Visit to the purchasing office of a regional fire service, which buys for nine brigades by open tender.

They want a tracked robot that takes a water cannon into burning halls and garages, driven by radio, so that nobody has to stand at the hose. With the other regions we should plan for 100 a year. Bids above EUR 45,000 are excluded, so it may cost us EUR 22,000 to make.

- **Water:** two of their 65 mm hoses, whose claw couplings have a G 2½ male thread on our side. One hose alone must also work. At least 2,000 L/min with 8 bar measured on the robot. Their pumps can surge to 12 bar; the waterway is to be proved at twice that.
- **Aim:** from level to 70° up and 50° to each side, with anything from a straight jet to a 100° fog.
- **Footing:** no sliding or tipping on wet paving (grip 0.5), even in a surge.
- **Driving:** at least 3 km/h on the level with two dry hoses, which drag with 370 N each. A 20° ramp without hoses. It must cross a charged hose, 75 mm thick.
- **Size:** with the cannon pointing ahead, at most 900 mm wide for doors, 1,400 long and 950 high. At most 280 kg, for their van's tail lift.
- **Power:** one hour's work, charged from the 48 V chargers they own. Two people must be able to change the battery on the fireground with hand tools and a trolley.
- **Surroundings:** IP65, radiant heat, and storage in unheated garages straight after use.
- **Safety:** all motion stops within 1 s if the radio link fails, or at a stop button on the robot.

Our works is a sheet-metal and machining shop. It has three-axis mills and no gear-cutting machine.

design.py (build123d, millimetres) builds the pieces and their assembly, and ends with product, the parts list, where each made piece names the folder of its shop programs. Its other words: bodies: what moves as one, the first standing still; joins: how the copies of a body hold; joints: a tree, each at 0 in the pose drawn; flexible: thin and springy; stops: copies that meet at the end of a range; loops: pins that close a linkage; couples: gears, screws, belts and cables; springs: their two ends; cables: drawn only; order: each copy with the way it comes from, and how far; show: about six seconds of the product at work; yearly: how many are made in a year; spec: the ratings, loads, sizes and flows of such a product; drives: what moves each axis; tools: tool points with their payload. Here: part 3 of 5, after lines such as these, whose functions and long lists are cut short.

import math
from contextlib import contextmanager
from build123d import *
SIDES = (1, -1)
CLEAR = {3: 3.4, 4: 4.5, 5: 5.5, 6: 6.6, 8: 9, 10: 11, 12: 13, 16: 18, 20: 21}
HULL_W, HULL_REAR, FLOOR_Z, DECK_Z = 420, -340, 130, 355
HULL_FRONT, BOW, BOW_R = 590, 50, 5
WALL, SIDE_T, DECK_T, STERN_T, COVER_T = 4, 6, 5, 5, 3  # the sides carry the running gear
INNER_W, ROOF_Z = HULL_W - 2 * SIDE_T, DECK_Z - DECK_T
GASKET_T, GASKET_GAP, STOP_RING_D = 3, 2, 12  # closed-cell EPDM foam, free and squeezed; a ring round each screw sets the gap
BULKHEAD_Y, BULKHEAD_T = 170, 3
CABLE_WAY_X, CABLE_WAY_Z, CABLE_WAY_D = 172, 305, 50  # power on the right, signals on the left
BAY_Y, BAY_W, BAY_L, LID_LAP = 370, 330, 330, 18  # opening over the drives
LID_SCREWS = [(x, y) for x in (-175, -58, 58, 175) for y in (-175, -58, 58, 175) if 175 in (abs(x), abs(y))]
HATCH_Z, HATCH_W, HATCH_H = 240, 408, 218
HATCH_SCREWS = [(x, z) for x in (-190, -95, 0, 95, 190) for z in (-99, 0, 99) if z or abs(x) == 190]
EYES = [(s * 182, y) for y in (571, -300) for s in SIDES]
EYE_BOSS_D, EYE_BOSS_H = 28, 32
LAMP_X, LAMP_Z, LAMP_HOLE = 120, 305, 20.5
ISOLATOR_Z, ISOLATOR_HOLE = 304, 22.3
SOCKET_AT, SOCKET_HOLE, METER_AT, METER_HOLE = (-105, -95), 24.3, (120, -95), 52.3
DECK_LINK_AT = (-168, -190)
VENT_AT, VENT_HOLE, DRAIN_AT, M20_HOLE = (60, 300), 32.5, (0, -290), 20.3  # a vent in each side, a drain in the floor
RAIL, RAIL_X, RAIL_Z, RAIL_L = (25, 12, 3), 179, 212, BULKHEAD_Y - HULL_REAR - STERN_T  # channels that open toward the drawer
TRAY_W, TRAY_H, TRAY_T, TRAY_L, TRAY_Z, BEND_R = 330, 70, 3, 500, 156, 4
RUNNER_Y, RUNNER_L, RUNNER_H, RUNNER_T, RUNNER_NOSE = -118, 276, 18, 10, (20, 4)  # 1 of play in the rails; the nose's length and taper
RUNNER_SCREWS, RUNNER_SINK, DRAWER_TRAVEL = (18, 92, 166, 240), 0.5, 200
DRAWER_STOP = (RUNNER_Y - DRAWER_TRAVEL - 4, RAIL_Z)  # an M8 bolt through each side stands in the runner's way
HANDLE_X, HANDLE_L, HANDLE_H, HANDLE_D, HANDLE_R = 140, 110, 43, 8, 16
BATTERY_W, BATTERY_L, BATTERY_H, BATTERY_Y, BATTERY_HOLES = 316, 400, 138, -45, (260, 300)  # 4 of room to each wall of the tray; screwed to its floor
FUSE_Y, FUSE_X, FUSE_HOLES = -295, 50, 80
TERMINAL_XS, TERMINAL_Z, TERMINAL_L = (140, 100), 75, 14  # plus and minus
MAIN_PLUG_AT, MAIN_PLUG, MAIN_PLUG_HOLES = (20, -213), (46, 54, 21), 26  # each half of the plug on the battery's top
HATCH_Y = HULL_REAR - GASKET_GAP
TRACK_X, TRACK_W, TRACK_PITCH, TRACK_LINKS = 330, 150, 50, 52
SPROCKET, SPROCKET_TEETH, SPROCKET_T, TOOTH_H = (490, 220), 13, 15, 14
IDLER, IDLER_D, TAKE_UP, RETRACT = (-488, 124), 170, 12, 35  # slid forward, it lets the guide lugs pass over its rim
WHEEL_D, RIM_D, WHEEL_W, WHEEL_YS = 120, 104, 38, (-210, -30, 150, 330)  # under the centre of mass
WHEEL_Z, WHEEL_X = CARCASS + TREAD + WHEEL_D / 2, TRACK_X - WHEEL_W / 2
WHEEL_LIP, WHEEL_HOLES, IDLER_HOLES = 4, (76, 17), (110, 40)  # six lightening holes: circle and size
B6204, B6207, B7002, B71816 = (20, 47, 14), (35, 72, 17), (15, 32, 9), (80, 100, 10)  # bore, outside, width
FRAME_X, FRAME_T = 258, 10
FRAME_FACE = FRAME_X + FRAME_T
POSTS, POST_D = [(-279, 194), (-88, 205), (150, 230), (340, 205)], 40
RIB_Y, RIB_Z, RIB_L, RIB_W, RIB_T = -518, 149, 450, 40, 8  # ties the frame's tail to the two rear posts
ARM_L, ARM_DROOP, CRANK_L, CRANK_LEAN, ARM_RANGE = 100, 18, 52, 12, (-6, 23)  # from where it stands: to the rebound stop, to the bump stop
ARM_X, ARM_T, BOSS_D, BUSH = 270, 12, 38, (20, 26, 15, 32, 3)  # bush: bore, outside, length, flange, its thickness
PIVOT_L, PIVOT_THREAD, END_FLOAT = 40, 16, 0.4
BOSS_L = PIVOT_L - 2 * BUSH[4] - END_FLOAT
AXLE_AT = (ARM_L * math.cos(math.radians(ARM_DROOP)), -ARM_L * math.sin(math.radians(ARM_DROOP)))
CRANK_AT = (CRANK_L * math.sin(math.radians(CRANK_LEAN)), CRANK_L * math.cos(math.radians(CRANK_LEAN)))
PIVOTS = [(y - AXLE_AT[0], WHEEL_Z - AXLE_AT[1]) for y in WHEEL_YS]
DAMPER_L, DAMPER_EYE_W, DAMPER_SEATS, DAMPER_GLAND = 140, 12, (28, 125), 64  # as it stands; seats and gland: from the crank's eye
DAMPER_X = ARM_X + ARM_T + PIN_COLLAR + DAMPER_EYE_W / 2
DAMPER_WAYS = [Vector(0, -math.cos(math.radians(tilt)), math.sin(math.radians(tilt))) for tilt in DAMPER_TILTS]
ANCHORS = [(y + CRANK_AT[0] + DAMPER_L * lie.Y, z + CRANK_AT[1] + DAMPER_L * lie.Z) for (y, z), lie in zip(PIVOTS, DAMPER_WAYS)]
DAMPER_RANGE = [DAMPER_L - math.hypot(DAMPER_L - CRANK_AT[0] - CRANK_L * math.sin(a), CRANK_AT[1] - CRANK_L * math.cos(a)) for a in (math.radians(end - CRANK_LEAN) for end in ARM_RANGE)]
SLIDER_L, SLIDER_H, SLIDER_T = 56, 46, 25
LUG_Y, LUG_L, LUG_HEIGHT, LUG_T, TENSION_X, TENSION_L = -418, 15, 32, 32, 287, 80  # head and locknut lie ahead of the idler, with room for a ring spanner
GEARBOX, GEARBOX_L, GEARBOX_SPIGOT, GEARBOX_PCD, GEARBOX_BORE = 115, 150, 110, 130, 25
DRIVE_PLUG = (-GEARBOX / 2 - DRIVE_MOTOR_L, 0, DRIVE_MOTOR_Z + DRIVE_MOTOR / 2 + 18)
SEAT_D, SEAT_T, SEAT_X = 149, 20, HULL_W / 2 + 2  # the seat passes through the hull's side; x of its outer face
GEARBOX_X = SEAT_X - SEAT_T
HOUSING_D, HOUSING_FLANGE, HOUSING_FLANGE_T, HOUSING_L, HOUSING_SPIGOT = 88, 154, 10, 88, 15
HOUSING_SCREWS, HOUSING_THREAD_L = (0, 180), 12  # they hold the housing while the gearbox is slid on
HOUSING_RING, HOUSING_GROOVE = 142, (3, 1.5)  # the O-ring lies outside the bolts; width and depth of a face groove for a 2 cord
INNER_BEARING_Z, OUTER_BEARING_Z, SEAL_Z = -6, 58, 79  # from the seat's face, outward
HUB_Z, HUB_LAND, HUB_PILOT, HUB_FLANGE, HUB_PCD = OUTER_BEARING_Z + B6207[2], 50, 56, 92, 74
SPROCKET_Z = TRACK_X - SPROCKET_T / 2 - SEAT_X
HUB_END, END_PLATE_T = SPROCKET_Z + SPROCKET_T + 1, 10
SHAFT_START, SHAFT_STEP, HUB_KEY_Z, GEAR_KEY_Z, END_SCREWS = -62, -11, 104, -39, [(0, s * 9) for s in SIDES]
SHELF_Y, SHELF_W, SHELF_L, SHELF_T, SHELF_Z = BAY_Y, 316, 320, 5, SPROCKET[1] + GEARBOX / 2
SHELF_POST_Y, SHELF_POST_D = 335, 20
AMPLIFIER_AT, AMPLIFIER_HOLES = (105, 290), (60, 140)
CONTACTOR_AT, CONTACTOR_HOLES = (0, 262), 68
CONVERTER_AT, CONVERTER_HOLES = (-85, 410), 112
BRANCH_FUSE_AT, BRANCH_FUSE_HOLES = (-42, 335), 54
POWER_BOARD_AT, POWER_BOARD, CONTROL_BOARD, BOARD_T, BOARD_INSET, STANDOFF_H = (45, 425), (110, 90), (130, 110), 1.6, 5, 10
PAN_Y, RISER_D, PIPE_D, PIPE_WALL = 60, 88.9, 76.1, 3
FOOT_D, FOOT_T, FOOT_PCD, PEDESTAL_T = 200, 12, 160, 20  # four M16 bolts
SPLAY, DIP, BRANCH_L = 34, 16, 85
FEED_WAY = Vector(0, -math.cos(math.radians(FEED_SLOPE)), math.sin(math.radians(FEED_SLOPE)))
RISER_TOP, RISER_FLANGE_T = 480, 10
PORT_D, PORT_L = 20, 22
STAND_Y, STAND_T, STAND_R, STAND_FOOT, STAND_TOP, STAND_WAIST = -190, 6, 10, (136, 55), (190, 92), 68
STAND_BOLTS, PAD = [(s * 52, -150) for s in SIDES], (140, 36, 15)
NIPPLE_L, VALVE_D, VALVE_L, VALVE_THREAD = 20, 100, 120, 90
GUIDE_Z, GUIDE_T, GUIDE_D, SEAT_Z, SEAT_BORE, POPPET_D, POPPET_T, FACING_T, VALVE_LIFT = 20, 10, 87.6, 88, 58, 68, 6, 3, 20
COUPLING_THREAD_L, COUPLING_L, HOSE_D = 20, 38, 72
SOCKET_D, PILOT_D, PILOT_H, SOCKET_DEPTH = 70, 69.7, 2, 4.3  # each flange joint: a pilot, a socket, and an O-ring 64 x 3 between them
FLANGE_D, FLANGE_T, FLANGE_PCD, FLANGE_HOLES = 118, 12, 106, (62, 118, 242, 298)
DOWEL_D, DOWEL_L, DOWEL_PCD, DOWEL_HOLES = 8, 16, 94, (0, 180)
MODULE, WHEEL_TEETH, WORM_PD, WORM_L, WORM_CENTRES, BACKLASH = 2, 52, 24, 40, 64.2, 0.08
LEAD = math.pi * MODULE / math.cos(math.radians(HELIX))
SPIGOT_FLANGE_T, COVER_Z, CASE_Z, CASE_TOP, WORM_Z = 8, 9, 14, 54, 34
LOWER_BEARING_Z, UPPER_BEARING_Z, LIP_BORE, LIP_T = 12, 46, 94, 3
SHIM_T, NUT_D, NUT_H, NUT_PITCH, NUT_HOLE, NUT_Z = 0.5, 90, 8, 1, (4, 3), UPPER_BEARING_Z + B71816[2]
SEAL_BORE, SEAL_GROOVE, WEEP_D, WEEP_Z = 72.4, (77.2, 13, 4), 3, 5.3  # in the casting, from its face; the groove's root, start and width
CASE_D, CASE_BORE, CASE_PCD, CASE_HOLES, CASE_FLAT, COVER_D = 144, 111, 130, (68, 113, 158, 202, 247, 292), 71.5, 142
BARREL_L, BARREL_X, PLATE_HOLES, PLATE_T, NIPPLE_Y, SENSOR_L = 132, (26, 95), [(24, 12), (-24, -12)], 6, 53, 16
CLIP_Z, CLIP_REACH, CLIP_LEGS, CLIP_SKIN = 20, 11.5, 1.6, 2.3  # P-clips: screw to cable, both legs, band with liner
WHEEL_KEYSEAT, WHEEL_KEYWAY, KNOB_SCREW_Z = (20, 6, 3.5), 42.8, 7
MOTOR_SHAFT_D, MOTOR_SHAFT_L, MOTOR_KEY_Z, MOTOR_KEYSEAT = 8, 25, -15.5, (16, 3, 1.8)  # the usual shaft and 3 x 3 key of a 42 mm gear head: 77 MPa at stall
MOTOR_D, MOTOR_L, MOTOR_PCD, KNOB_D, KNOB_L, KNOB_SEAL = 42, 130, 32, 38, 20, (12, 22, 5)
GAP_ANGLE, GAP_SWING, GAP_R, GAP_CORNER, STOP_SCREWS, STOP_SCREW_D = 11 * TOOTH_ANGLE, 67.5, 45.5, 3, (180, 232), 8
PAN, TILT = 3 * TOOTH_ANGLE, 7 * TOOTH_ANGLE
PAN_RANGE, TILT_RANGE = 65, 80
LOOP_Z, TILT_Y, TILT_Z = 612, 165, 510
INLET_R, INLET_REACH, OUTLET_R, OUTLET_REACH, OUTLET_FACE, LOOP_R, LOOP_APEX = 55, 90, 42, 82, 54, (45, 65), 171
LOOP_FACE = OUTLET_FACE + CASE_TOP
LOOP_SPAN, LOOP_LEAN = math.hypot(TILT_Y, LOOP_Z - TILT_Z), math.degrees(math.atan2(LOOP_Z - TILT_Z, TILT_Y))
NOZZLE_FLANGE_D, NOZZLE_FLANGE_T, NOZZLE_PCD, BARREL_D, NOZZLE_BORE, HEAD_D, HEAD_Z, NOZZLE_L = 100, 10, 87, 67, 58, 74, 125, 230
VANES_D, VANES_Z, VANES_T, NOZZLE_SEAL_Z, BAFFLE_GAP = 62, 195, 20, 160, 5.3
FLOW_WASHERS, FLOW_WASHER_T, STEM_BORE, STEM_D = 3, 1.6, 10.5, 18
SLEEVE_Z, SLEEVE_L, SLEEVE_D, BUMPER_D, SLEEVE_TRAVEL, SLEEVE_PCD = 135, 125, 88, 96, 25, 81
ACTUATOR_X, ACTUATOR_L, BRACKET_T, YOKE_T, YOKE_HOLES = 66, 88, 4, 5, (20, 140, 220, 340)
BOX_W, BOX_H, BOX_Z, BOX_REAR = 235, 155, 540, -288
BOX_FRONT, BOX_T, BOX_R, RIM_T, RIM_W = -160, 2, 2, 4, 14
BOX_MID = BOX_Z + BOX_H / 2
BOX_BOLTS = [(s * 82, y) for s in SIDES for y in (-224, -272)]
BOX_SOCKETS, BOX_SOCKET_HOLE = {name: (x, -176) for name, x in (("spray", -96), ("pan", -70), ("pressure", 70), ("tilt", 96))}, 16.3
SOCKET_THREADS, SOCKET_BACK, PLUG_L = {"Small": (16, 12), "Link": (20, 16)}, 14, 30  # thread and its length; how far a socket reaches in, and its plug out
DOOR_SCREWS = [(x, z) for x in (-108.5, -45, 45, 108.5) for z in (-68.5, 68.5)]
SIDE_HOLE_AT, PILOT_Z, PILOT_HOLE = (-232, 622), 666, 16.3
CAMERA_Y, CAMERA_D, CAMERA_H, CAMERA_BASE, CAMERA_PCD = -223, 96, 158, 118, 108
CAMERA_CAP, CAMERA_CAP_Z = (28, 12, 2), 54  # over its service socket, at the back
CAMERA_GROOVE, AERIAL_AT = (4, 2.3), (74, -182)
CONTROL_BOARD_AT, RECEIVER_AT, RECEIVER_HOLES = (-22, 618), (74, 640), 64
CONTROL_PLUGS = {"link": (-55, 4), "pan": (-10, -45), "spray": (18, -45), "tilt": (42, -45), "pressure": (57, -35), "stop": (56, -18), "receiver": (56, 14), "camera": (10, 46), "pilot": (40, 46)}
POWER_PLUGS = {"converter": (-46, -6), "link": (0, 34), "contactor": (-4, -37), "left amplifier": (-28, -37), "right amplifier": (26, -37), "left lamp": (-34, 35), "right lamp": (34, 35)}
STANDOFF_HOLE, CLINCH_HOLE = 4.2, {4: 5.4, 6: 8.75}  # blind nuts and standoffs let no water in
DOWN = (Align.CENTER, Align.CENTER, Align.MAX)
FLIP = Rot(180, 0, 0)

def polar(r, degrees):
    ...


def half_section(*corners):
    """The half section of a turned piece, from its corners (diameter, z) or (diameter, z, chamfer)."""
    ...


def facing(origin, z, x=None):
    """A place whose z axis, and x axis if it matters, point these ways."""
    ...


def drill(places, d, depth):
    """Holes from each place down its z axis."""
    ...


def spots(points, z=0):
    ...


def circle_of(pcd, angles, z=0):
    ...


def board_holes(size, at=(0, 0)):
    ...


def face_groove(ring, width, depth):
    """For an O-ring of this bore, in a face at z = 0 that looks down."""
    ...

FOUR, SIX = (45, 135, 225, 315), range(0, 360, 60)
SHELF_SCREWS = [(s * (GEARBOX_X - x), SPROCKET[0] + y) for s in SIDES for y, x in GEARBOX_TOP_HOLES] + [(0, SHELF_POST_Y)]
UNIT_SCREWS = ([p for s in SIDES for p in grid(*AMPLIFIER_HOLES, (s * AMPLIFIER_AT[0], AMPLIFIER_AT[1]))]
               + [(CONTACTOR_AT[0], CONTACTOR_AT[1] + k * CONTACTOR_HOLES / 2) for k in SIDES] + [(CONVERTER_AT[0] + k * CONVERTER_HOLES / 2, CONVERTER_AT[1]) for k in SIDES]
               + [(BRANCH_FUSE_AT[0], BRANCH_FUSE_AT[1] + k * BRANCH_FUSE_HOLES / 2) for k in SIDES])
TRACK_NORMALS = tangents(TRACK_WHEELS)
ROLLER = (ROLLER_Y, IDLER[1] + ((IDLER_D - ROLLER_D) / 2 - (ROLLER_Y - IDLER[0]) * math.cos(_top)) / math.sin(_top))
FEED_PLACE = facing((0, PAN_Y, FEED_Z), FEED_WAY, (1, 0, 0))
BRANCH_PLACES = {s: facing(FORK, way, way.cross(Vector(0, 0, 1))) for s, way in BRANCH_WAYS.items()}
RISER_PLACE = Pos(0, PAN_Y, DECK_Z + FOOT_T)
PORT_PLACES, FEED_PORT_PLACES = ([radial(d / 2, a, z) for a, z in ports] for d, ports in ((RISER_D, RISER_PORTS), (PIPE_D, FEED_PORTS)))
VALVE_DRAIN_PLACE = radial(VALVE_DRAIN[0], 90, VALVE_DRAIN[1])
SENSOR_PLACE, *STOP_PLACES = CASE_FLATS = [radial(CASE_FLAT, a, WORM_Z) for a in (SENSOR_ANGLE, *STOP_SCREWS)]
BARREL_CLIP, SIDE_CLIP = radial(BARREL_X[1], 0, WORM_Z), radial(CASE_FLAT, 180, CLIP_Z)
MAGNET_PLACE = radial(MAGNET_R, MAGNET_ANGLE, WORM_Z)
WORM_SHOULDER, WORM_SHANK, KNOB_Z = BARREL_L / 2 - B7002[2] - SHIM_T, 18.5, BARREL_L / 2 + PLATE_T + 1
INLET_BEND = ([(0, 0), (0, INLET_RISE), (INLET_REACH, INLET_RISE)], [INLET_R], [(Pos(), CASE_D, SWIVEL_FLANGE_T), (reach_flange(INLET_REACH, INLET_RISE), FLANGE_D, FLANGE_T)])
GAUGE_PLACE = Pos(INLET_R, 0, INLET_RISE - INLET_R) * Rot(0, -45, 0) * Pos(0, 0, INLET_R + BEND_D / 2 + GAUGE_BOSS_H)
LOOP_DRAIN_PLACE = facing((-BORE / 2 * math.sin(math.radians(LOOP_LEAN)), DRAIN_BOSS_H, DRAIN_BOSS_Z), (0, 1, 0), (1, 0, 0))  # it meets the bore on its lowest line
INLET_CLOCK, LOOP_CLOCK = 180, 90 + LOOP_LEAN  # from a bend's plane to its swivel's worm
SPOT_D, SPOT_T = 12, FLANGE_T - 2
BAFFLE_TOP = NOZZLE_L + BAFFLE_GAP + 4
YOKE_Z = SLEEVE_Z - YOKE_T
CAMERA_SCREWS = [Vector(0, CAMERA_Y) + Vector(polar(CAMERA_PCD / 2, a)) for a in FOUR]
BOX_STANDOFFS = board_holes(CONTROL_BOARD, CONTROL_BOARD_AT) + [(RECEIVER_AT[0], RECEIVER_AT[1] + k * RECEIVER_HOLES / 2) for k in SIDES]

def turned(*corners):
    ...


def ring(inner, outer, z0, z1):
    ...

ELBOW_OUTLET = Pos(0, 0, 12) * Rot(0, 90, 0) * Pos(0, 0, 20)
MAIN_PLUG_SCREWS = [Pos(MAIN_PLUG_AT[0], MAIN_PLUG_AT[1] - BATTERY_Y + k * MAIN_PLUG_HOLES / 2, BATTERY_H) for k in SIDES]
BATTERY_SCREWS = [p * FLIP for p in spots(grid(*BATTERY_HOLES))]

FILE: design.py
def make_isolator():
    return turned((0, -COVER_T - 44), (46, -COVER_T - 44, 2), (46, -COVER_T), (22, -COVER_T), (22, 8, 0.5), (0, 8))


def make_isolator_handle():
    with BuildPart() as handle:
        revolve(half_section((22, 0), (28, 0), (28, 12, 1), (0, 12), (0, 9), (22, 9)), Axis.Z)
        with BuildSketch(Plane.XY.offset(12)):
            SlotOverall(46, 18, rotation=90)
        extrude(amount=14, taper=6)
    return handle.part


def make_stop_button():
    return turned((0, -13), (22, -13, 0.5), (22, 0), (29.5, 0), (29.5, 11), (20, 11), (20, 20), (40, 20), (40, 30), (32, 37), (0, 39))


def make_stop_contacts():
    with BuildPart() as contacts:
        with Locations((0, 0, -BOX_T)):
            Box(30, 36, 44, align=DOWN)
        drill([Pos(0, 0, -BOX_T)], 22, 13)
    return contacts.part


def make_pilot_lamp():
    return turned((0, -22), (16, -22, 0.5), (16, 0), (20, 0), (20, 3), (14, 4), (9, 7), (0, 8))


def make_charge_socket():
    """With its cap screwed on."""
    return turned((0, -30), (24, -30, 0.5), (24, 0), (36, 0), (36, 4), (31, 4), (31, 22, 2), (0, 22))


def make_meter():
    return turned((0, -36), (52, -36, 0.5), (52, 0), (60, 0), (60, 6, 2), (48, 6), (48, 4), (0, 4))


def make_headlamp():
    """Flat, so that the tracks meet a wall first."""
    return turned((0, -16), (20, -16, 0.5), (20, 0), (64, 0), (72, 6), (72, 19, 1), (60, 19), (60, 17), (64, 17), (64, 14), (0, 14))


def make_headlamp_lens():
    return turned((0, 14), (64, 14), (64, 17), (60, 17), (60, 18.5), (36, 20.5), (0, 21))


def make_aerial():
    return turned((0, -10), (10, -10, 0.5), (10, 0), (18, 0), (18, 14), (13, 18), (10, 48, 2), (0, 48))


CAMERA_EYE = facing((0, 0, 108), (0, 1, 0))


def make_camera():
    """A sealed upright housing; the lens turns inside it, behind the window."""
    with BuildPart() as camera:
        revolve(half_section((0, 0), (CAMERA_BASE, 0), (CAMERA_BASE, 5), (CAMERA_D + 2, 5), (CAMERA_D + 2, 34, 2), (CAMERA_D - 12, 34), (CAMERA_D - 12, 44), (CAMERA_D, 44, 2), (CAMERA_D, CAMERA_H), (0, CAMERA_H)), Axis.Z)
        fillet(camera.edges().group_by(Axis.Z)[-1], 16)
        with BuildSketch(Plane.XZ):
            with Locations((0, CAMERA_CAP_Z)):
                SlotOverall(*CAMERA_CAP[:2])
        extrude(amount=CAMERA_D / 2 + CAMERA_CAP[2])
        drill(circle_of(CAMERA_PCD, FOUR, 5), CLEAR[4], 5)
        face_groove(64, *CAMERA_GROOVE)
        drill([CAMERA_EYE * Pos(0, 0, CAMERA_D / 2)], 58, 12)
    return camera.part


def make_camera_window():
    return ring(0, 58, CAMERA_D / 2 - 12, CAMERA_D / 2 - 8)


def make_grommet():
    return turned((40, -2, 1), (58, -2, 0.8), (58, 0), (CABLE_WAY_D, 0), (CABLE_WAY_D, BULKHEAD_T), (58, BULKHEAD_T), (58, BULKHEAD_T + 2, 0.8), (40, BULKHEAD_T + 2, 1))


def p_clip(d):
    """Its screw stands at the origin, and the cable runs along y."""
    with BuildPart() as clip:
        with Locations((6, 0, 0)):
            Box(CLIP_REACH + 6, 12, CLIP_LEGS, align=(Align.MAX, Align.CENTER, Align.MIN))
        with Locations(Pos(-CLIP_REACH, 0, d / 2 + CLIP_SKIN) * Rot(90, 0, 0)):
            Cylinder(d / 2 + CLIP_SKIN - 0.05, 12)
            Cylinder(d / 2, 12, mode=Mode.SUBTRACT)
        drill([Pos(0, 0, CLIP_LEGS)], 5.3, CLIP_LEGS)
    return clip.part


def make_standoff():
    return turned((0, 0), (STANDOFF_HOLE, 0), (STANDOFF_HOLE, STANDOFF_H), (3, STANDOFF_H), (3, STANDOFF_H - 4), (0, STANDOFF_H - 4))


def blind_nut(m, flange, barrel, length, depth):
    """Self-clinching, with a closed end; its flange lies on the back of the sheet at z = 0."""
    return turned((m, -1), (CLINCH_HOLE[m], -1), (CLINCH_HOLE[m], 0), (flange, 0), (flange, 1.3), (barrel, 1.3), (barrel, length, 0.5), (0, length), (0, depth), (m, depth))


def clinch_nut(m, outside, height):
    shank = CLINCH_HOLE[m]
    return turned((m, -0.9), (shank, -0.9), (shank, 0), (outside, 0), (outside, height), (m, height))


# ================================================================ where every copy stands, on which body, and in what order it is fitted
PLACES, BODIES, JOINS, JOINTS, ORDER = {}, {"hull": []}, [], [], []
LOOPS, COUPLES, SPRINGS, STOPS, DRIVES = [], [], [], [], []
_benches = [ORDER]
X, Y, Z = Vector(1, 0, 0), Vector(0, 1, 0), Vector(0, 0, 1)


def point(place, x=0, y=0, z=0):
    return [round(v, 4) for v in (place * Pos(x, y, z)).position]


def way(place, x=0, y=0, z=0):
    return [round(v, 6) for v in (place * Pos(x, y, z)).position - place.position]


def lay(piece, body, place):
    """Notes one more copy of a piece, and gives its name."""
    PLACES.setdefault(piece, []).append(place)
    name = f"{piece}-{len(PLACES[piece])}"
    BODIES.setdefault(body, []).append(name)
    return name


def step(names, origin, travel, **more):
    _benches[-1].append({"put": list(names), "from": list(origin), "travel": travel, **more} if travel else {"put": list(names), **more})


def fit(piece, body, place, origin=1, travel=0, **more):
    """Fits one copy, or a list of them that lie alike. It comes from origin: a direction, or 1 or -1 for its own z axis."""
    places = place if isinstance(place, list) else [place]
    names = [lay(piece, body, p) for p in places]
    step(names, way(places[0], z=origin) if origin in (1, -1) else origin, travel, **more)
    return names if isinstance(place, list) else names[0]


def fit_bearing(piece, inner_body, outer_body, place, origin, travel):
    rings = [lay(f"{piece} inner ring", inner_body, place), lay(f"{piece} outer ring", outer_body, place)]
    step(rings, way(place, z=origin), travel)
    return rings


def fit_unit(parts, body, place, origin, travel):
    names = [lay(piece, body, place) for piece in parts]
    step(names, way(place, z=origin), travel)
    return names


@contextmanager
def bench(name, origin=Z, travel=0, **more):
    """What is fitted inside is built aside, and then brought to its place as one."""
    _benches.append([])
    yield
    steps = _benches.pop()
    _benches[-1].append({"group": name, "steps": steps})
    step([f"@{name}"], origin, travel, **more)


def join(how, first, *others):
    JOINS.extend([first, other, how] for other in others)


def joint(name, kind, on, place, axis=(0, 0, 1), moves=None, **more):
    JOINTS.append({"name": name, "type": kind, "on": on, "moves": moves or name, "at": point(place), "axis": way(place, *axis), **more})


def outward(s, x, y, z, turn=0):
    """On side s, with the z axis pointing away from the hull."""
    return facing((s * x, y, z), (s, 0, 0), (0, *polar(1, turn)))


def upright(s, x, thickness, y=0, z=0):
    """A flat plate on side s, drawn forward and up, whose inner face is x from the middle."""
    return facing((x if s > 0 else -x - thickness, y, z), X, Y)


def aft(x, y, z):
    return facing((x, y, z), -Y, X)


def along(place, z):
    return place * Pos(0, 0, z)


SIDE_NAME = {1: "right", -1: "left"}

def fit_gasket(piece, on, face, screws):
    """Glued to a plate's face. The foam grips a ring round each screw, which the cover bears on."""
    join("glue", on, fit(piece, "hull", face, 1, 20))
    fit("Stop ring", "hull", [face * p for p in spots(screws)], 1, 20)


# Every screw that has no locknut is set with medium threadlocker, which also seals the six bolts that pass through the deck.
# ---- 1. The hull is MAG welded, then painted.
bottom = fit("Hull bottom", "hull", Pos())
hull_sides = {}
for s in SIDES:
    with bench(f"{SIDE_NAME[s]} wall", X * s, 30):
        hull_sides[s] = fit("Hull side", "hull", upright(s, INNER_W / 2, SIDE_T))
        seat = fit("Drive seat", "hull", outward(s, GEARBOX_X, *SPROCKET), -1, 30)
        posts = fit("Frame post", "hull", [outward(s, HULL_W / 2, y, z) for y, z in POSTS], 1, 20)
    join("weld", hull_sides[s], bottom, seat, *posts)
join("weld", bottom, fit("Shelf post", "hull", Pos(0, SHELF_POST_Y, FLOOR_Z + WALL), Z, 240))
bulkhead = fit("Bulkhead", "hull", aft(0, BULKHEAD_Y + BULKHEAD_T, 0), Z, 240)
rails = fit("Rail", "hull", [facing((s * RAIL_X, HULL_REAR + STERN_T, RAIL_Z), Y, Z * -s) for s in SIDES], Z, 240)
with bench("stern", -Y, 20):
    inside = aft(0, HULL_REAR + STERN_T, HATCH_Z)
    stern = fit("Stern", "hull", inside)
    join("press", stern, *fit("Blind nut M6", "hull", [inside * p * FLIP for p in spots(HATCH_SCREWS)], 1, 20))

with bench("deck", Z, 50):
    deck = fit("Deck", "hull", Pos(0, 0, ROOF_Z))
    join("press", deck, *fit("Blind nut M6", "hull", [Pos(x, BAY_Y + y, ROOF_Z) * FLIP for x, y in LID_SCREWS], 1, 20))
    join("weld", deck, fit("Pedestal", "hull", Pos(0, PAN_Y, ROOF_Z - PEDESTAL_T), -1, 20), fit("Stand pad", "hull", Pos(0, STAND_BOLTS[0][1], ROOF_Z - PAD[2]), -1, 20),
         *fit("Eye boss", "hull", spots(EYES, ROOF_Z - EYE_BOSS_H), -1, 20))
for plate in (bulkhead, stern):
    join("weld", plate, bottom, *hull_sides.values(), *rails)
join("weld", deck, bottom, stern, *hull_sides.values())
join("snap", bulkhead, *fit("Grommet", "hull", [aft(s * CABLE_WAY_X, BULKHEAD_Y + BULKHEAD_T, CABLE_WAY_Z) for s in SIDES], -1, 10))

# ---- 2. Track drives
for s in SIDES:
    side, turn = SIDE_NAME[s], TRACK_NORMALS[2]
    body, face, wall, shaft = f"{side} sprocket", outward(s, GEARBOX_X, *SPROCKET), outward(s, SEAT_X, *SPROCKET), outward(s, SEAT_X, *SPROCKET, turn)
    with bench(f"{side} shaft housing", X * s, 110):
        housing = fit("Shaft housing", "hull", wall)
        with bench(f"{side} shaft", X * -s, 160):
            fit("Sprocket shaft", body, shaft)
            fit_bearing("Shaft bearing", body, "hull", along(wall, OUTER_BEARING_Z), 1, 90)
            fit_bearing("Shaft bearing", body, "hull", along(wall, INNER_BEARING_Z), -1, 110)
        fit("Housing circlip", "hull", along(wall, INNER_BEARING_Z - 2.5), -1, 90)
        join("press", housing, fit("Shaft seal", "hull", along(wall, SEAL_Z), 1, 60))
        fit("Housing O-ring", "hull", along(wall, HOUSING_GROOVE[1] / 2), -1, 90)
        fit("Gearbox key", body, shaft * Pos(GEARBOX_BORE / 2 - 4, 0, GEAR_KEY_Z), way(shaft, x=1), 20)
        fit("Hub key", body, shaft * Pos(B6207[0] / 2 - 5, 0, HUB_KEY_Z), way(shaft, x=1), 20)
    fit("Bonded seal", "hull", [wall * p for p in circle_of(GEARBOX_PCD, FOUR + HOUSING_SCREWS, HOUSING_FLANGE_T)], 1, 20)
    fit("Housing screw", "hull", [wall * p for p in circle_of(GEARBOX_PCD, HOUSING_SCREWS, HOUSING_FLANGE_T + 1)], 1, 30)
    unit = [lay("Drive gearbox", "hull", face), lay("Drive motor", "hull", face), lay("Drive output", body, outward(s, GEARBOX_X, *SPROCKET, turn))]
    step(unit, Z, 0, path=[[-s * 48, 0, 0], [0, -20, 0], [0, 0, 240]])
    fit("Housing bolt", "hull", [wall * p for p in circle_of(GEARBOX_PCD, FOUR, HOUSING_FLANGE_T + 1)], 1, 50)
    joint(body, "hinge", "hull", outward(1, s * TRACK_X, *SPROCKET), (0, 0, -1))
    DRIVES.append({"joint": body, "by": [unit[0], unit[2]], "rated": 73, "peak": 150, "speed": 600, "brake": True})  # 2.7 N m x 30 x 0.9

# ---- 3. Electrics in the hull
def fit_panel(parts, nut_piece, place, wall, *onward, lift=36):
    """A fitting goes through a wall from outside, and its nut on from behind, by way of the nearest opening."""
    fit_unit(parts, "hull", place, 1, 45)
    fit(nut_piece, "hull", along(place, -wall) * FLIP, path=[way(place, z=-lift), *onward])


def fit_socket(size, nut_piece, place, wall, *onward):
    """A socket comes with its finished harness, and goes through the wall from behind."""
    inner = along(place, -wall)
    fit(f"{size} socket", "hull", inner, path=[way(place, z=-SOCKET_THREADS[size][1] - 2), *onward])
    fit(nut_piece, "hull", place, 1, 20)
    return along(inner, SOCKET_THREADS[size][1])


DECK_LINK, SOCKET, METER = (Pos(*at, DECK_Z) for at in (DECK_LINK_AT, SOCKET_AT, METER_AT))
LAMPS = [facing((s * LAMP_X, HULL_FRONT, LAMP_Z), Y, X) for s in SIDES]
for s in SIDES:
    fit_panel(["Vent"], "Vent locknut", outward(s, HULL_W / 2, *VENT_AT), SIDE_T, [0, -420, 0], lift=60)
fit_panel(["Breather drain"], "Large locknut", Pos(*DRAIN_AT, FLOOR_Z) * FLIP, WALL, [0, -80, 0])
DECK_PLUG = fit_socket("Link", "Large locknut", DECK_LINK, DECK_T, [40, 0, -24], [0, -200, 0])
fit_panel(["Charge socket"], "Socket nut", SOCKET, DECK_T, [0, -290, 0])
fit_panel(["Meter"], "Meter nut", METER, DECK_T, [0, -290, 0])
for lamp in LAMPS:
    fit_panel(["Headlamp", "Headlamp lens"], "Lamp nut", lamp, WALL, [0, -50, 0], [0, 0, 100])
SHELF_TOP = SHELF_Z + SHELF_T
POWER_BOARD_PLACE = Pos(*POWER_BOARD_AT, SHELF_Z + STANDOFF_H)
with bench("shelf", Z, 120):
    shelf = fit("Shelf", "hull", Pos(0, 0, SHELF_Z))
    join("press", shelf, *fit("Standoff", "hull", spots(board_holes(POWER_BOARD, POWER_BOARD_AT), SHELF_Z), -1, 20))
    fit("Amplifier", "hull", [Pos(s * AMPLIFIER_AT[0], AMPLIFIER_AT[1], SHELF_TOP) for s in SIDES], 1, 20)
    fit("Contactor", "hull", Pos(*CONTACTOR_AT, SHELF_TOP), 1, 60)
    fit("Converter", "hull", Pos(*CONVERTER_AT, SHELF_TOP) * Rot(0, 0, 90), 1, 60)
    fit("Branch fuse holder", "hull", Pos(*BRANCH_FUSE_AT, SHELF_TOP), 1, 60)
    fit("Unit screw", "hull", spots(UNIT_SCREWS, SHELF_TOP + 3), 1, 70)
    fit("Power board", "hull", POWER_BOARD_PLACE, 1, 60)
    fit("Board screw", "hull", [POWER_BOARD_PLACE * p for p in spots(board_holes(POWER_BOARD), BOARD_T)], 1, 60)
fit("Shelf screw", "hull", spots(SHELF_SCREWS, SHELF_TOP), 1, 100)
fit_gasket("Lid gasket", deck, Pos(0, BAY_Y, DECK_Z), LID_SCREWS)
fit("Lid", "hull", Pos(0, BAY_Y, DECK_Z + GASKET_GAP), 1, 20)
fit("Cover screw", "hull", spots([(x, BAY_Y + y) for x, y in LID_SCREWS], DECK_Z + GASKET_GAP + COVER_T), 1, 20)
fit_gasket("Hatch gasket", stern, aft(0, HULL_REAR, HATCH_Z), HATCH_SCREWS)
HATCH, ISOLATOR = aft(0, HATCH_Y, HATCH_Z), aft(0, HATCH_Y - COVER_T, ISOLATOR_Z)
BATTERY, FUSE = Pos(0, BATTERY_Y, TRAY_Z + TRAY_T), Pos(FUSE_X, FUSE_Y, TRAY_Z + TRAY_T) * Rot(0, 0, 90)
BATTERY_TOP = TRAY_Z + TRAY_T + BATTERY_H
with bench("battery drawer", -Y, TRAY_L + 20):
    tray = fit("Battery tray", "hull", facing((0, HATCH_Y, TRAY_Z), Z, Y))
    join("press", tray, *fit("Tray nut", "hull", [FUSE * Pos(0, k * FUSE_HOLES / 2, -TRAY_T) * FLIP for k in SIDES], 1, 20))
    join("weld", fit("Hatch", "hull", HATCH, 1, 20), tray, *fit("Handle", "hull", [HATCH * Pos(s * HANDLE_X, 0, 0) for s in SIDES], 1, 20))
    for s in SIDES:
        runner = outward(s, TRAY_W / 2, RUNNER_Y, RAIL_Z)
        fit("Runner", "hull", runner, 1, 20)
        fit("Runner screw", "hull", [runner * Pos(x, 0, RUNNER_T - RUNNER_SINK) for x in RUNNER_SCREWS], 1, 20)
    fit("Fuse holder", "hull", FUSE, 1, 200)
    fit("Unit screw", "hull", [FUSE * Pos(0, k * FUSE_HOLES / 2, 3) for k in SIDES], 1, 200)
    fit("Isolator", "hull", ISOLATOR, -1, 30)
    fit("Isolator handle", "hull", ISOLATOR, 1, 30)
    fit("Battery", "hull", BATTERY, 1, 200)
    fit("Battery screw", "hull", [BATTERY * along(p, TRAY_T) for p in BATTERY_SCREWS], 1, 20)
    step([lay(piece, "hull", Pos(*MAIN_PLUG_AT, BATTERY_TOP) * Pos(0, k * MAIN_PLUG[1])) for k, piece in enumerate(("Battery socket", "Battery plug"))], Z, 20)
    fit("Socket screw", "hull", [BATTERY * along(p, MAIN_PLUG[2] - 5) for p in MAIN_PLUG_SCREWS], 1, 30)
# At its stops the drawer still hangs in the rails. To change the battery, pull the plugs, back both stops off by 6, and draw it onto a trolley.
for s in SIDES:
    fit("Bonded seal", "hull", outward(s, HULL_W / 2, *DRAWER_STOP), 1, 20)
    fit("Drawer stop", "hull", outward(s, HULL_W / 2 + 1, *DRAWER_STOP), 1, 45)
fit("Cover screw", "hull", [HATCH * p for p in spots(HATCH_SCREWS, COVER_T)], 1, 20)
fit("Lifting eye", "hull", [Pos(x, y, DECK_Z) * Rot(0, 0, 0 if y > 0 else 90) for x, y in EYES], 1, 30)

# ---- 4. Side frames, suspension and wheels; 5. sprockets and tracks
def fit_wheel(name, piece, on, place):
    """A wheel gets its bearings and circlip, goes on its axle, and is held by a washer and a locknut on the inner rings."""
    with bench(name, way(place, z=1), 70):
        wheel = fit(piece, name, place)
        if piece == "Road wheel":
            join("glue", wheel, fit("Tyre", name, place, 1, 50))
        for k in range(2):
            fit_bearing("Wheel bearing", on, name, along(place, WHEEL_LIP + k * B6204[2]), 1, 50)
        fit("Wheel circlip", name, along(place, WHEEL_LIP + 2 * B6204[2]), 1, 20)
    fit("Wheel washer", on, along(place, WHEEL_LIP + 2 * B6204[2]), 1, 40)
    fit("Wheel nut", on, along(place, WHEEL_LIP + 2 * B6204[2] + 3), 1, 40)
    joint(name, "hinge", on, outward(1, place.position.X, place.position.Y, place.position.Z), (0, 0, -1))
    return wheel


for s in SIDES:
    side, out, tyres = SIDE_NAME[s], X * s, {}
    with bench(f"{side} frame", out, 90):
        frame = fit("Side frame", "hull", upright(s, FRAME_X, FRAME_T))
        join("weld", frame, fit("Tension lug", "hull", facing((s * FRAME_FACE, LUG_Y, IDLER[1]), Y, Z * s), out, 20), fit("Roller axle", "hull", outward(s, FRAME_FACE, *ROLLER), 1, 20),
             *fit("Anchor boss", "hull", [outward(s, FRAME_FACE, *anchor) for anchor in ANCHORS], 1, 20))
        join("weld", frame, fit("Tail rib", "hull", facing((s * FRAME_X, RIB_Y + RIB_L / 2, RIB_Z), Z, Y * s), -out, 20))
        fit("Slider", "hull", upright(s, FRAME_FACE, SLIDER_T, *IDLER), out, 20)
        fit("Idler axle", "hull", outward(s, FRAME_FACE + SLIDER_T, *IDLER), 1, 70)
        fit("Idler washer", "hull", outward(s, FRAME_X, *IDLER) * FLIP, 1, 40)
        fit("Idler nut", "hull", outward(s, FRAME_X - 3, *IDLER) * FLIP, 1, 40)
        with bench(f"{side} tension screw", Y, 60):
            fit("Tension screw", "hull", facing((s * TENSION_X, IDLER[0] + SLIDER_L / 2 + TENSION_L, IDLER[1]), Y, Z))
            fit("Tension locknut", "hull", facing((s * TENSION_X, LUG_Y + LUG_L, IDLER[1]), Y, Z), -1, 70)
        for k, (y, z) in enumerate(PIVOTS, 1):
            arm, pivot = f"{side} arm {k}", outward(s, FRAME_FACE, y, z)
            with bench(arm, out, 30):
                plate = fit("Arm", arm, upright(s, ARM_X, ARM_T, y, z))
                boss = fit("Arm boss", arm, along(pivot, BUSH[4] + END_FLOAT / 2), 1, 40)
                join("weld", plate, boss, fit("Wheel axle", arm, outward(s, ARM_X + ARM_T, y + AXLE_AT[0], WHEEL_Z), 1, 20),
                     fit("Crank pin", arm, outward(s, ARM_X + ARM_T, y + CRANK_AT[0], z + CRANK_AT[1]), 1, 20))
                join("press", boss, fit("Arm bush", arm, along(pivot, BUSH[4] + END_FLOAT / 2) * FLIP, 1, 20), fit("Arm bush", arm, along(pivot, BUSH[4] + END_FLOAT / 2 + BOSS_L), 1, 20))
            fit("Pivot screw", "hull", pivot, 1, 70)
            fit("Pivot locknut", "hull", outward(s, FRAME_X, y, z) * FLIP, 1, 20)
            joint(arm, "hinge", "hull", outward(1, s * DAMPER_X, y, z), range=list(ARM_RANGE))
    fit("Frame screw", "hull", [outward(s, FRAME_FACE, y, z) for y, z in POSTS], 1, 40)
    for k, ((y, z), anchor, lie) in enumerate(zip(PIVOTS, ANCHORS, DAMPER_WAYS), 1):
        arm, damper, rod = f"{side} arm {k}", f"{side} damper {k}", f"{side} damper rod {k}"
        eye = facing((s * DAMPER_X, y + CRANK_AT[0], z + CRANK_AT[1]), lie, X)
        with bench(damper, out, 60):
            halves = [lay("Damper body", damper, eye), lay("Damper rod", rod, eye)]
            step(halves, Z, 0)
            spring = fit("Road spring", "hull", along(eye, DAMPER_SEATS[0]), -1, 110)
            fit("Damper eye", rod, eye, -1, 20)
        fit("Damper circlip", "hull", outward(s, DAMPER_X + DAMPER_EYE_W / 2 + 0.05, *anchor), 1, 20)
        fit("Damper circlip", arm, outward(s, DAMPER_X + DAMPER_EYE_W / 2 + 0.05, y + CRANK_AT[0], z + CRANK_AT[1]), 1, 20)
        joint(damper, "hinge", "hull", along(eye, DAMPER_L), (1, 0, 0), range=[-10, 10])
        joint(rod, "slide", damper, eye, range=DAMPER_RANGE)
        LOOPS.append({"between": [rod, arm], "at": point(eye), "axis": [1, 0, 0]})
        SPRINGS.append({"copy": spring, "from": [rod, point(eye, z=DAMPER_SEATS[0])], "to": [damper, point(eye, z=DAMPER_SEATS[1])]})
        STOPS += [{"joint": arm, "at": end, "between": halves} for end in ARM_RANGE]
        fit_wheel(f"{side} wheel {k}", "Road wheel", arm, outward(s, WHEEL_X, y + AXLE_AT[0], WHEEL_Z))
        tyres[f"{side} wheel {k}"] = f"Tyre-{len(PLACES['Tyre'])}"
    idler = fit_wheel(f"{side} idler", "Idler", "hull", outward(s, WHEEL_X, *IDLER))
    roller = fit("Roller", f"{side} roller", outward(s, WHEEL_X + 0.2, *ROLLER), 1, 60)
    fit("Roller circlip", "hull", outward(s, WHEEL_X + WHEEL_W + 0.45, *ROLLER), 1, 20)
    joint(f"{side} roller", "hinge", "hull", outward(1, s * TRACK_X, *ROLLER), (0, 0, -1))
    body, shaft = f"{side} sprocket", outward(s, SEAT_X, *SPROCKET, TRACK_NORMALS[2])
    fit("Sprocket hub", body, shaft, 1, 70)
    sprocket = fit("Sprocket", body, along(shaft, SPROCKET_Z), 1, 30)
    fit("Sprocket screw", body, [shaft * p for p in circle_of(HUB_PCD, SIX, SPROCKET_Z + SPROCKET_T)], 1, 40)
    fit("Shaft washer", body, along(shaft, HUB_END), 1, 20)
    fit("Sprocket screw", body, [shaft * p for p in spots(END_SCREWS, HUB_END + END_PLATE_T)], 1, 40)
    track = fit("Track", "hull", facing((s * TRACK_X, 0, 0), X, Y), in_place="wound")  # hooked on the sprocket, and laid over the idler while that is slid right forward
    for name, wheel in {f"{side} idler": idler, f"{side} roller": roller, **tyres}.items():
        COUPLES.append({"follows": name, "drive": body, "between": [wheel, sprocket], "belt": track})

# ---- 6. to 8. Manifold, monitor and control box
BASE = Pos(0, PAN_Y, RISER_TOP)
TURN = BASE * Rot(0, 0, -PAN)
_jet, _tilt_z = Vector(0, *polar(1, TILT)), TILT_Z - RISER_TOP
PAN_SPIGOT, PAN_CASE = BASE * Rot(0, 0, -GAP_ANGLE), TURN * Rot(0, 0, INLET_CLOCK)
TILT_SPIGOT, TILT_CASE = (TURN * facing((OUTLET_FACE, TILT_Y, _tilt_z), X, x) for x in (_jet, -Z))
INLET = along(TURN, CASE_TOP)
LOOP = TURN * facing((LOOP_FACE, TILT_Y, _tilt_z), X, (0, *polar(1, 180 - LOOP_LEAN)))
OUTLET = TILT_SPIGOT * FLIP
NOZZLE = TURN * facing(Vector(0, TILT_Y, _tilt_z) + _jet * OUTLET_REACH, _jet, _jet.cross(X))
ACTUATOR = NOZZLE * Pos(ACTUATOR_X, 0, NOZZLE_FLANGE_T + BRACKET_T)
VALVES = {s: along(BRANCH_PLACES[s], BRANCH_L + NIPPLE_L) for s in SIDES}
PORT_MOUTHS = [along(pipe * p, PORT_L - 5) for pipe, ports in ((RISER_PLACE, PORT_PLACES), (FEED_PLACE, FEED_PORT_PLACES)) for p in ports]
MOTORS, SENSORS = {}, {}
FACE_RING = -(PILOT_H + SOCKET_DEPTH) / 2
UPPER_CLIP = along(BARREL_CLIP, CLIP_LEGS) * Rot(0, 0, 180)  # back to back with the first, under the same screw


def fit_swivel(name, spigot, case, spigot_body, end, stops, clips):
    """The case and its motor ride on the pan link; end says at which end of the barrel the motor sits. Each clip screw holds a list of clips.

    The case is filled with grease; cover, plates, motor and casting go on with liquid gasket."""
    worm_body, worm = f"{name} worm", case * facing((WORM_CENTRES, 0, WORM_Z), (0, -end, 0), X)
    fit("Spigot", spigot_body, spigot)
    fit_bearing("Swivel bearing", spigot_body, "pan", along(case, LOWER_BEARING_Z), 1, 80)
    fit("Wheel key", spigot_body, spigot * Pos(B71816[0] / 2 - 3.5, 0, WORM_Z), way(spigot, x=1), 40)
    fit("Swivel cover", "pan", case, 1, 80)
    wheel = fit("Worm wheel", spigot_body, spigot, 1, 70)
    join("glue", wheel, fit("Magnet", spigot_body, spigot * MAGNET_PLACE, 1, 20))
    fit("Swivel shim", spigot_body, along(spigot, UPPER_BEARING_Z - SHIM_T), 1, 40)
    fit("Swivel case", "pan", case, 1, 70)
    fit_bearing("Swivel bearing", spigot_body, "pan", along(case, UPPER_BEARING_Z), 1, 40)
    fit("Spigot nut", spigot_body, along(spigot, NUT_Z), 1, 30)
    for place, angles in zip(STOP_PLACES, stops):
        fit("Bonded seal", "pan", case * place, 1, 20)
        stop = fit("Stop screw" if angles else "Plug screw", "pan", case * along(place, 1), 1, 30)
        STOPS.extend({"joint": name, "at": at, "between": [wheel, stop]} for at in angles)
    screw = fit("Worm", worm_body, worm, -1, 160, lead=LEAD, at=point(worm))
    motor_plate, knob_plate = along(worm, -BARREL_L / 2) * FLIP, along(worm, BARREL_L / 2)
    for plate in (motor_plate, knob_plate):
        fit("Worm shim", worm_body, along(plate, -B7002[2] - SHIM_T), 1, 40)
        fit_bearing("Worm bearing", worm_body, "pan", along(plate, -B7002[2]), 1, 40)
    MOTORS[name], SENSORS[name] = along(motor_plate, PLATE_T), case * SENSOR_PLACE
    with bench(f"{name} motor", way(motor_plate, z=1), 40):
        motor = [lay("Gear motor", "pan", MOTORS[name]), lay("Gear motor shaft", worm_body, MOTORS[name])]
        step(motor, Z, 0)
        fit("Motor key", worm_body, MOTORS[name] * Pos(MOTOR_SHAFT_D / 2 - MOTOR_KEYSEAT[2], 0, MOTOR_KEY_Z), way(worm, x=1), 20)
        fit("Worm plate", "pan", motor_plate, -1, 40)
        fit("Motor screw", "pan", [motor_plate * p * FLIP for p in circle_of(MOTOR_PCD, FOUR)], 1, 30)
    with bench(f"{name} knob plate", way(knob_plate, z=1), 40):
        join("press", fit("Knob plate", "pan", knob_plate), fit("Knob seal", "pan", along(knob_plate, PLATE_T - KNOB_SEAL[2]), 1, 20))
    for plate in (motor_plate, knob_plate):
        fit("Plate screw", "pan", [plate * p for p in spots(PLATE_HOLES, PLATE_T)], 1, 30)
    fit("Knob", worm_body, along(worm, KNOB_Z), 1, 30)
    fit("Knob set screw", worm_body, worm * facing((5.975 + 12, 0, KNOB_Z + KNOB_SCREW_Z), X), 1, 30)
    fit("Grease nipple", "pan", [case * facing((BARREL_X[1], s * NIPPLE_Y, WORM_Z), X) for s in SIDES], 1, 20)
    fit("Reference sensor", "pan", SENSORS[name], 1, 30)
    for stack in clips:
        for place in stack:
            fit("Cable clip", "pan", case * place, 1, 20)
        fit("Clip screw", "pan", case * along(stack[-1], CLIP_LEGS), 1, 20)
    joint(worm_body, "hinge", "pan", worm)
    COUPLES.append({"follows": worm_body, "drive": name, "ratio": WHEEL_TEETH, "between": [screw, wheel]})
    DRIVES.append({"joint": name, "by": motor, "rated": 90, "peak": 93, "speed": 6.5})  # 5 N m x 52 x 0.35 at 2.8 A; the bridge gives 2.9 A; the worm locks itself


def fit_bend(piece, place, case):
    """A bend gets its O-ring, goes over the spigot's tip, and is screwed to the case."""
    with bench(piece.lower(), way(place, z=1), 30):
        bend = fit(piece, "pan", place)
        fit("Swivel O-ring", "pan", along(place, SEAL_GROOVE[1] + SEAL_GROOVE[2] / 2), -1, 20)
    fit("Case screw", "pan", [case * p * FLIP for p in circle_of(CASE_PCD, CASE_HOLES, COVER_Z)], 1, 70)
    return bend


# The stops lie just beyond the controller's ranges, and hold against motor and knob alike.
PAN_STOPS = [PAN + s * GAP_SWING for s in SIDES]
TILT_STOPS = [a - 90 - GAP_ANGLE + s * GAP_SWING - TILT for s, a in zip(SIDES, STOP_SCREWS)]
joint("pan", "hinge", "hull", BASE, range=[PAN - PAN_RANGE, PAN + PAN_RANGE])
joint("tilt", "hinge", "pan", TILT_SPIGOT, range=[-TILT, TILT_RANGE - TILT])
joint("spray", "slide", "tilt", NOZZLE, range=[-SLEEVE_TRAVEL, 0])
with bench("manifold", Z, 30):  # the fork is welded first, in the open; the stand then slides on from the riser's end
    feed = fit("Feed pipe", "hull", FEED_PLACE)
    branches = [fit(f"{SIDE_NAME[s].title()} branch", "hull", BRANCH_PLACES[s], 1, 60) for s in SIDES]
    join("weld", feed, *branches)
    join("weld", *branches)
    for s, pipe in zip(SIDES, branches):
        join("weld", pipe, fit("Inlet nipple", "hull", VALVES[s], 1, 20))
    join("weld", feed, fit("Stand", "hull", Pos(), -FEED_WAY, 360), *[fit("Port", "hull", FEED_PLACE * p, 1, 20) for p in FEED_PORT_PLACES])
    riser = fit("Riser", "hull", RISER_PLACE, -FEED_WAY, 60)
    join("weld", riser, feed, fit("Riser flange", "hull", PAN_SPIGOT, 1, 20), fit("Foot", "hull", Pos(0, PAN_Y, DECK_Z), -1, 20), *[fit("Port", "hull", RISER_PLACE * p, 1, 20) for p in PORT_PLACES])
    for s in SIDES:
        valve, body = VALVES[s], f"{SIDE_NAME[s]} check valve"
        fit("Valve O-ring", "hull", along(valve, 2.25), 1, 30)
        with bench(body, way(valve, z=1), 40):
            fit("Valve body", "hull", valve)
            with bench(f"{body} poppet", way(valve, z=-1), 110):
                join("glue", fit("Poppet", body, valve), fit("Valve facing", body, along(valve, SEAT_Z - FACING_T), 1, 20))
            spring = fit("Valve spring", "hull", along(valve, GUIDE_Z + GUIDE_T), -1, 100)
            fit("Valve guide", "hull", along(valve, GUIDE_Z), -1, 40)
        fit("Drain valve", "hull", valve * VALVE_DRAIN_PLACE, 1, 20)
        fit("Inlet gasket", "hull", along(valve, VALVE_L - COUPLING_THREAD_L - 2.75), 1, 40)
        pair = [lay("Inlet coupling", "hull", along(valve, VALVE_L)), *[lay(piece, "hull", along(valve, VALVE_L + COUPLING_L)) for piece in ("Hose coupling", "Hose binding")]]
        step(pair, way(valve, z=1), 40)
        joint(body, "slide", "hull", along(valve, SEAT_Z), (0, 0, -1), range=[0, VALVE_LIFT])
        SPRINGS.append({"copy": spring, "from": ["hull", point(valve, z=GUIDE_Z + GUIDE_T)], "to": [body, point(valve, z=SEAT_Z - FACING_T - POPPET_T)]})
    for piece, mouth in zip(("Drain cock", "Sprinkler", "Pressure transmitter", "Sprinkler elbow"), PORT_MOUTHS):
        fit(piece, "hull", mouth, 1, 20)
    fit("Sprinkler", "hull", PORT_MOUTHS[3] * ELBOW_OUTLET, 1, 20)
fit("Foot bolt", "hull", [Pos(0, PAN_Y) * p for p in circle_of(FOOT_PCD, FOUR, DECK_Z + FOOT_T)], 1, 160)
fit("Stand bolt", "hull", spots(STAND_BOLTS, DECK_Z + STAND_T), 1, 30)
fit("Flange O-ring", "hull", along(BASE, FACE_RING), 1, 20)

with bench("monitor", Z, 30):
    with bench("pan swivel"):
        fit_swivel("pan", PAN_SPIGOT, PAN_CASE, "hull", -1, (PAN_STOPS, ()), [(BARREL_CLIP, UPPER_CLIP), (SIDE_CLIP,)])
    fit_bend("Inlet bend", INLET, PAN_CASE)
    fit_unit(["Gauge", "Gauge dial"], "pan", INLET * GAUGE_PLACE, 1, 20)
    JOINT = INLET * INLET_BEND[2][1][0]
    with bench("tilt unit", way(JOINT, z=-1), 30):
        with bench("tilt swivel"):
            fit_swivel("tilt", TILT_SPIGOT, TILT_CASE, "tilt", 1, [(at,) for at in TILT_STOPS], [(BARREL_CLIP,)])
        loop = fit_bend("Loop bend", LOOP, TILT_CASE)
        fit("Drain valve", "pan", LOOP * LOOP_DRAIN_PLACE, 1, 20)
        join("press", loop, *fit("Dowel", "pan", [JOINT * p for p in circle_of(DOWEL_PCD, DOWEL_HOLES, -DOWEL_L / 2)], 1, 20))
        fit("Flange O-ring", "pan", along(JOINT, FACE_RING), 1, 20)
        with bench("outlet bend", way(OUTLET, z=1), 20):
            fit("Outlet bend", "tilt", OUTLET)
            fit("Flange O-ring", "tilt", along(TILT_SPIGOT, FACE_RING), 1, 20)
        fit("Outlet screw", "tilt", [OUTLET * p for p in circle_of(FLANGE_PCD, FLANGE_HOLES, SPOT_T)], 1, 110)
    fit("Joint screw", "pan", [JOINT * p for p in circle_of(FLANGE_PCD, FLANGE_HOLES, SPOT_T)], 1, 30)
    fit("Flange O-ring", "tilt", along(NOZZLE, FACE_RING), 1, 20)
    with bench("nozzle", way(NOZZLE, z=1), 20):  # a fork through the inlet holds the vanes while the baffle is screwed on
        fit("Nozzle body", "tilt", NOZZLE)
        fit("Vanes", "tilt", along(NOZZLE, VANES_Z), 1, 50)
        fit("Vane circlip", "tilt", along(NOZZLE, VANES_Z + VANES_T), 1, 30)
        for k in range(FLOW_WASHERS):
            fit("Flow washer", "tilt", along(NOZZLE, VANES_Z + VANES_T + k * FLOW_WASHER_T), 1, 30)
        fit("Baffle", "tilt", NOZZLE, 1, 40)
        fit("Baffle screw", "tilt", along(NOZZLE, BAFFLE_TOP), 1, 60)
    with bench("actuator", way(NOZZLE, z=1), BAFFLE_TOP + 10):
        fit("Actuator bracket", "tilt", along(NOZZLE, NOZZLE_FLANGE_T))
        actuator = [lay("Actuator", "tilt", ACTUATOR), lay("Actuator rod", "spray", ACTUATOR)]
        step(actuator, way(NOZZLE, z=1), 20)
        fit("Actuator screw", "tilt", [ACTUATOR * Pos(0, s * 10, -BRACKET_T) * FLIP for s in SIDES], 1, 20)
    fit("Nozzle screw", "tilt", [NOZZLE * p for p in circle_of(NOZZLE_PCD, FOUR, NOZZLE_FLANGE_T + BRACKET_T)], 1, 40)
    fit("Sleeve O-ring", "tilt", along(NOZZLE, NOZZLE_SEAL_Z + 2), 1, 100)
    with bench("sleeve", way(NOZZLE, z=1), 130):
        fit("Sleeve", "spray", along(NOZZLE, SLEEVE_Z))
        fit("Yoke", "spray", along(NOZZLE, YOKE_Z), -1, 20)
        fit("Yoke screw", "spray", [NOZZLE * p * FLIP for p in circle_of(SLEEVE_PCD, YOKE_HOLES, YOKE_Z)], 1, 20)
    fit("Rod screw", "spray", NOZZLE * Pos(ACTUATOR_X, 0, SLEEVE_Z), 1, 20)
    DRIVES.append({"joint": "spray", "by": actuator, "rated": 400, "peak": 400, "speed": 5})
for bolt in [PAN_SPIGOT * p * FLIP for p in circle_of(FLANGE_PCD, FLANGE_HOLES, -RISER_FLANGE_T)]:
    s = math.copysign(1, bolt.position.X)
    fit("Riser bolt", "hull", bolt, path=[[0, 0, -19], [s * 16, 0, 0], [s * 200, -200, 0]])

BOX_TOP, DOOR = BOX_Z + BOX_H, aft(0, BOX_REAR, BOX_MID)
CAMERA, AERIAL, PILOT = Pos(0, CAMERA_Y, BOX_TOP), Pos(*AERIAL_AT, BOX_TOP), DOOR * Pos(0, PILOT_Z - BOX_MID, BOX_T)
STOP, BOX_LINK = outward(1, BOX_W / 2, *SIDE_HOLE_AT), outward(-1, BOX_W / 2, *SIDE_HOLE_AT)
CONTROL_BOARD_PLACE, RECEIVER = (aft(x, BOX_FRONT - STANDOFF_H, z) for x, z in (CONTROL_BOARD_AT, RECEIVER_AT))
with bench("control box", Z, 30):
    shell = fit("Box shell", "hull", Pos())
    join("press", shell, *fit("Blind nut M6", "hull", spots(BOX_BOLTS, BOX_Z + BOX_T), 1, 20), *fit("Blind nut M4", "hull", [Pos(p.X, p.Y, BOX_TOP - BOX_T) * FLIP for p in CAMERA_SCREWS], 1, 20),
         *fit("Standoff", "hull", [aft(x, BOX_FRONT, z) for x, z in BOX_STANDOFFS], -1, 20))
    walls = [fit(f"Box {SIDE_NAME[s]} side", "hull", upright(s, BOX_W / 2 - BOX_T, BOX_T), X * s, 20) for s in SIDES]
    join("weld", shell, *walls)
    with bench("rim", -Y, 30):
        back = along(DOOR, -GASKET_GAP - RIM_T)
        rim = fit("Box rim", "hull", back)
        join("press", rim, *fit("Blind nut M4", "hull", [back * p * FLIP for p in spots(DOOR_SCREWS)], 1, 20))
    join("weld", rim, shell, *walls)
    BOX_PLUG = fit_socket("Link", "Large locknut", BOX_LINK, BOX_T, [14, 0, 0], [0, -90, 0])
    FLOOR_PLUGS = {name: fit_socket("Small", "Small locknut", Pos(x, y, BOX_Z) * FLIP, BOX_T, [0, -14, 0], [-x / 4, 0, 36], [0, -120, 0]) for name, (x, y) in BOX_SOCKETS.items()}
    fit_panel(["Aerial"], "Aerial nut", AERIAL, BOX_T, [0, -140, 0])
    fit("Control board", "hull", CONTROL_BOARD_PLACE, 1, 140)
    fit("Receiver", "hull", RECEIVER, 1, 140)
    fit("Board screw", "hull", [CONTROL_BOARD_PLACE * p for p in spots(board_holes(CONTROL_BOARD), BOARD_T)], 1, 140)
    fit("Receiver screw", "hull", [RECEIVER * Pos(0, k * RECEIVER_HOLES / 2, 3) for k in SIDES], 1, 140)
    fit("Stop button", "hull", STOP, 1, 20)
    fit("Stop contacts", "hull", STOP, -1, 20)
    fit("Flange O-ring", "hull", along(CAMERA, CAMERA_GROOVE[1] / 2), 1, 20)
    step([lay("Camera", "hull", CAMERA), lay("Camera window", "hull", CAMERA * CAMERA_EYE)], Z, 20)
    fit("Camera screw", "hull", [Pos(p.X, p.Y, BOX_TOP + 5) for p in CAMERA_SCREWS], 1, 20)
    join("glue", rim, fit("Door gasket", "hull", along(DOOR, -GASKET_GAP), 1, 20))
    with bench("door", -Y, 40):
        fit("Box door", "hull", DOOR)
        fit_panel(["Pilot lamp"], "Pilot nut", PILOT, BOX_T)
    fit("Door screw", "hull", [DOOR * p for p in spots(DOOR_SCREWS, BOX_T)], 1, 20)
fit("Box screw", "hull", [Pos(x, y, BOX_Z - STAND_T) * FLIP for x, y in BOX_BOLTS], 1, 16)
for place in FLOOR_PLUGS.values():
    fit("Small plug", "hull", place, path=[[0, 0, -10], [0, 24, 0], [math.copysign(150, place.position.X), 0, 0]])
for place in (DECK_PLUG, BOX_PLUG):
    fit("Link plug", "hull", place, 1, 12)


def placed(piece, name):
    return [place * piece for place in PLACES[name]]


# ================================================================ cables and hoses
def cable(d, finish, *corners, sweep=4):
    """Laid round corners, each a point on the hull or (body, point); a bend begins sweep diameters before its corner, if there is room."""
    bodies = [c[0] if isinstance(c[0], str) else "hull" for c in corners]
    points = [Vector(*(c[1] if isinstance(c[0], str) else c)) for c in corners]
    legs = [b - a for a, b in zip(points, points[1:])]
    bent = [False, *[a.get_angle(b) > 1 for a, b in zip(legs, legs[1:])], False]
    room = [leg.length / max(1, bent[k] + bent[k + 1]) for k, leg in enumerate(legs)]
    stations = [(bodies[0], points[0], legs[0])]
    for k in range(1, len(legs)):
        back = min(sweep * d, room[k - 1], room[k]) * bent[k]
        stations += [(bodies[k], points[k] + leg.normalized() * back * s, leg) for s, leg in ((-1, legs[k - 1]), (1, legs[k]))]
    stations.append((bodies[-1], points[-1], legs[-1]))
    kept = [at for at, before in zip(stations, [None, *stations]) if not before or (at[1] - before[1]).length > 0.01]
    return {"d": d, "finish": finish, "through": [[body, [round(v, 2) for v in p], [round(v, 4) for v in leg.normalized()]] for body, p, leg in kept]}


def plug(board, at, height):
    """The last two corners of a cable that ends in a socket on a board."""
    return [point(board, *at, BOARD_T + height), point(board, *at, BOARD_T)]


def on_power(name, height=36):
    return plug(POWER_BOARD_PLACE, POWER_PLUGS[name], height)


def on_control(name, height=50):
    return plug(CONTROL_BOARD_PLACE, CONTROL_PLUGS[name], height)


def on_pan(place, x=0, y=0, z=0):
    return ("pan", point(place, x, y, z))


def in_clip(clip, d, *ys):
    """Points on the straight line through a clip on the pan link."""
    return [on_pan(clip, -CLIP_REACH, y, d / 2 + CLIP_SKIN) for y in ys]


def to_floor(name):
    """From the control board, round inside the box and down to a socket in its floor."""
    (x, y), (corner, socket) = BOX_SOCKETS[name], on_control(name, 64 if name == "spray" else 56)
    return [socket, corner, (x, corner[1], corner[2]), (x, y, corner[2]), (x, y, BOX_Z + BOX_T + SOCKET_BACK)]


def from_floor(name, z):
    """From a plug under the box, straight down."""
    return [point(FLOOR_PLUGS[name], z=PLUG_L), (*BOX_SOCKETS[name], z)]


PLUS, MINUS, SIGNAL, PALE_CABLE, HOSE = "red rubber", "black rubber", "grey plastic", "#cfccc4 plastic", "#c9c5bd plastic"
_post_y, _post_z = BATTERY_Y - BATTERY_L / 2 - TERMINAL_L, TRAY_Z + TRAY_T + TERMINAL_Z
_fuse_z, _switch_y, _stud_z, _amp_z, _amp_x = TRAY_Z + TRAY_T + 20, HATCH_Y + 44, SHELF_TOP + 57, SHELF_TOP + 37, AMPLIFIER_AT[0] - 38
_motor_y, _over = SPROCKET[0] + DRIVE_PLUG[0], ROOF_Z - 10
_plug_z, _plug_aft, _plug_fore = BATTERY_TOP + MAIN_PLUG[2] / 2, MAIN_PLUG_AT[1] - MAIN_PLUG[1] / 2, MAIN_PLUG_AT[1] + 1.5 * MAIN_PLUG[1]
_plus_x, _minus_x = MAIN_PLUG_AT[0] - 10, MAIN_PLUG_AT[0] + 10
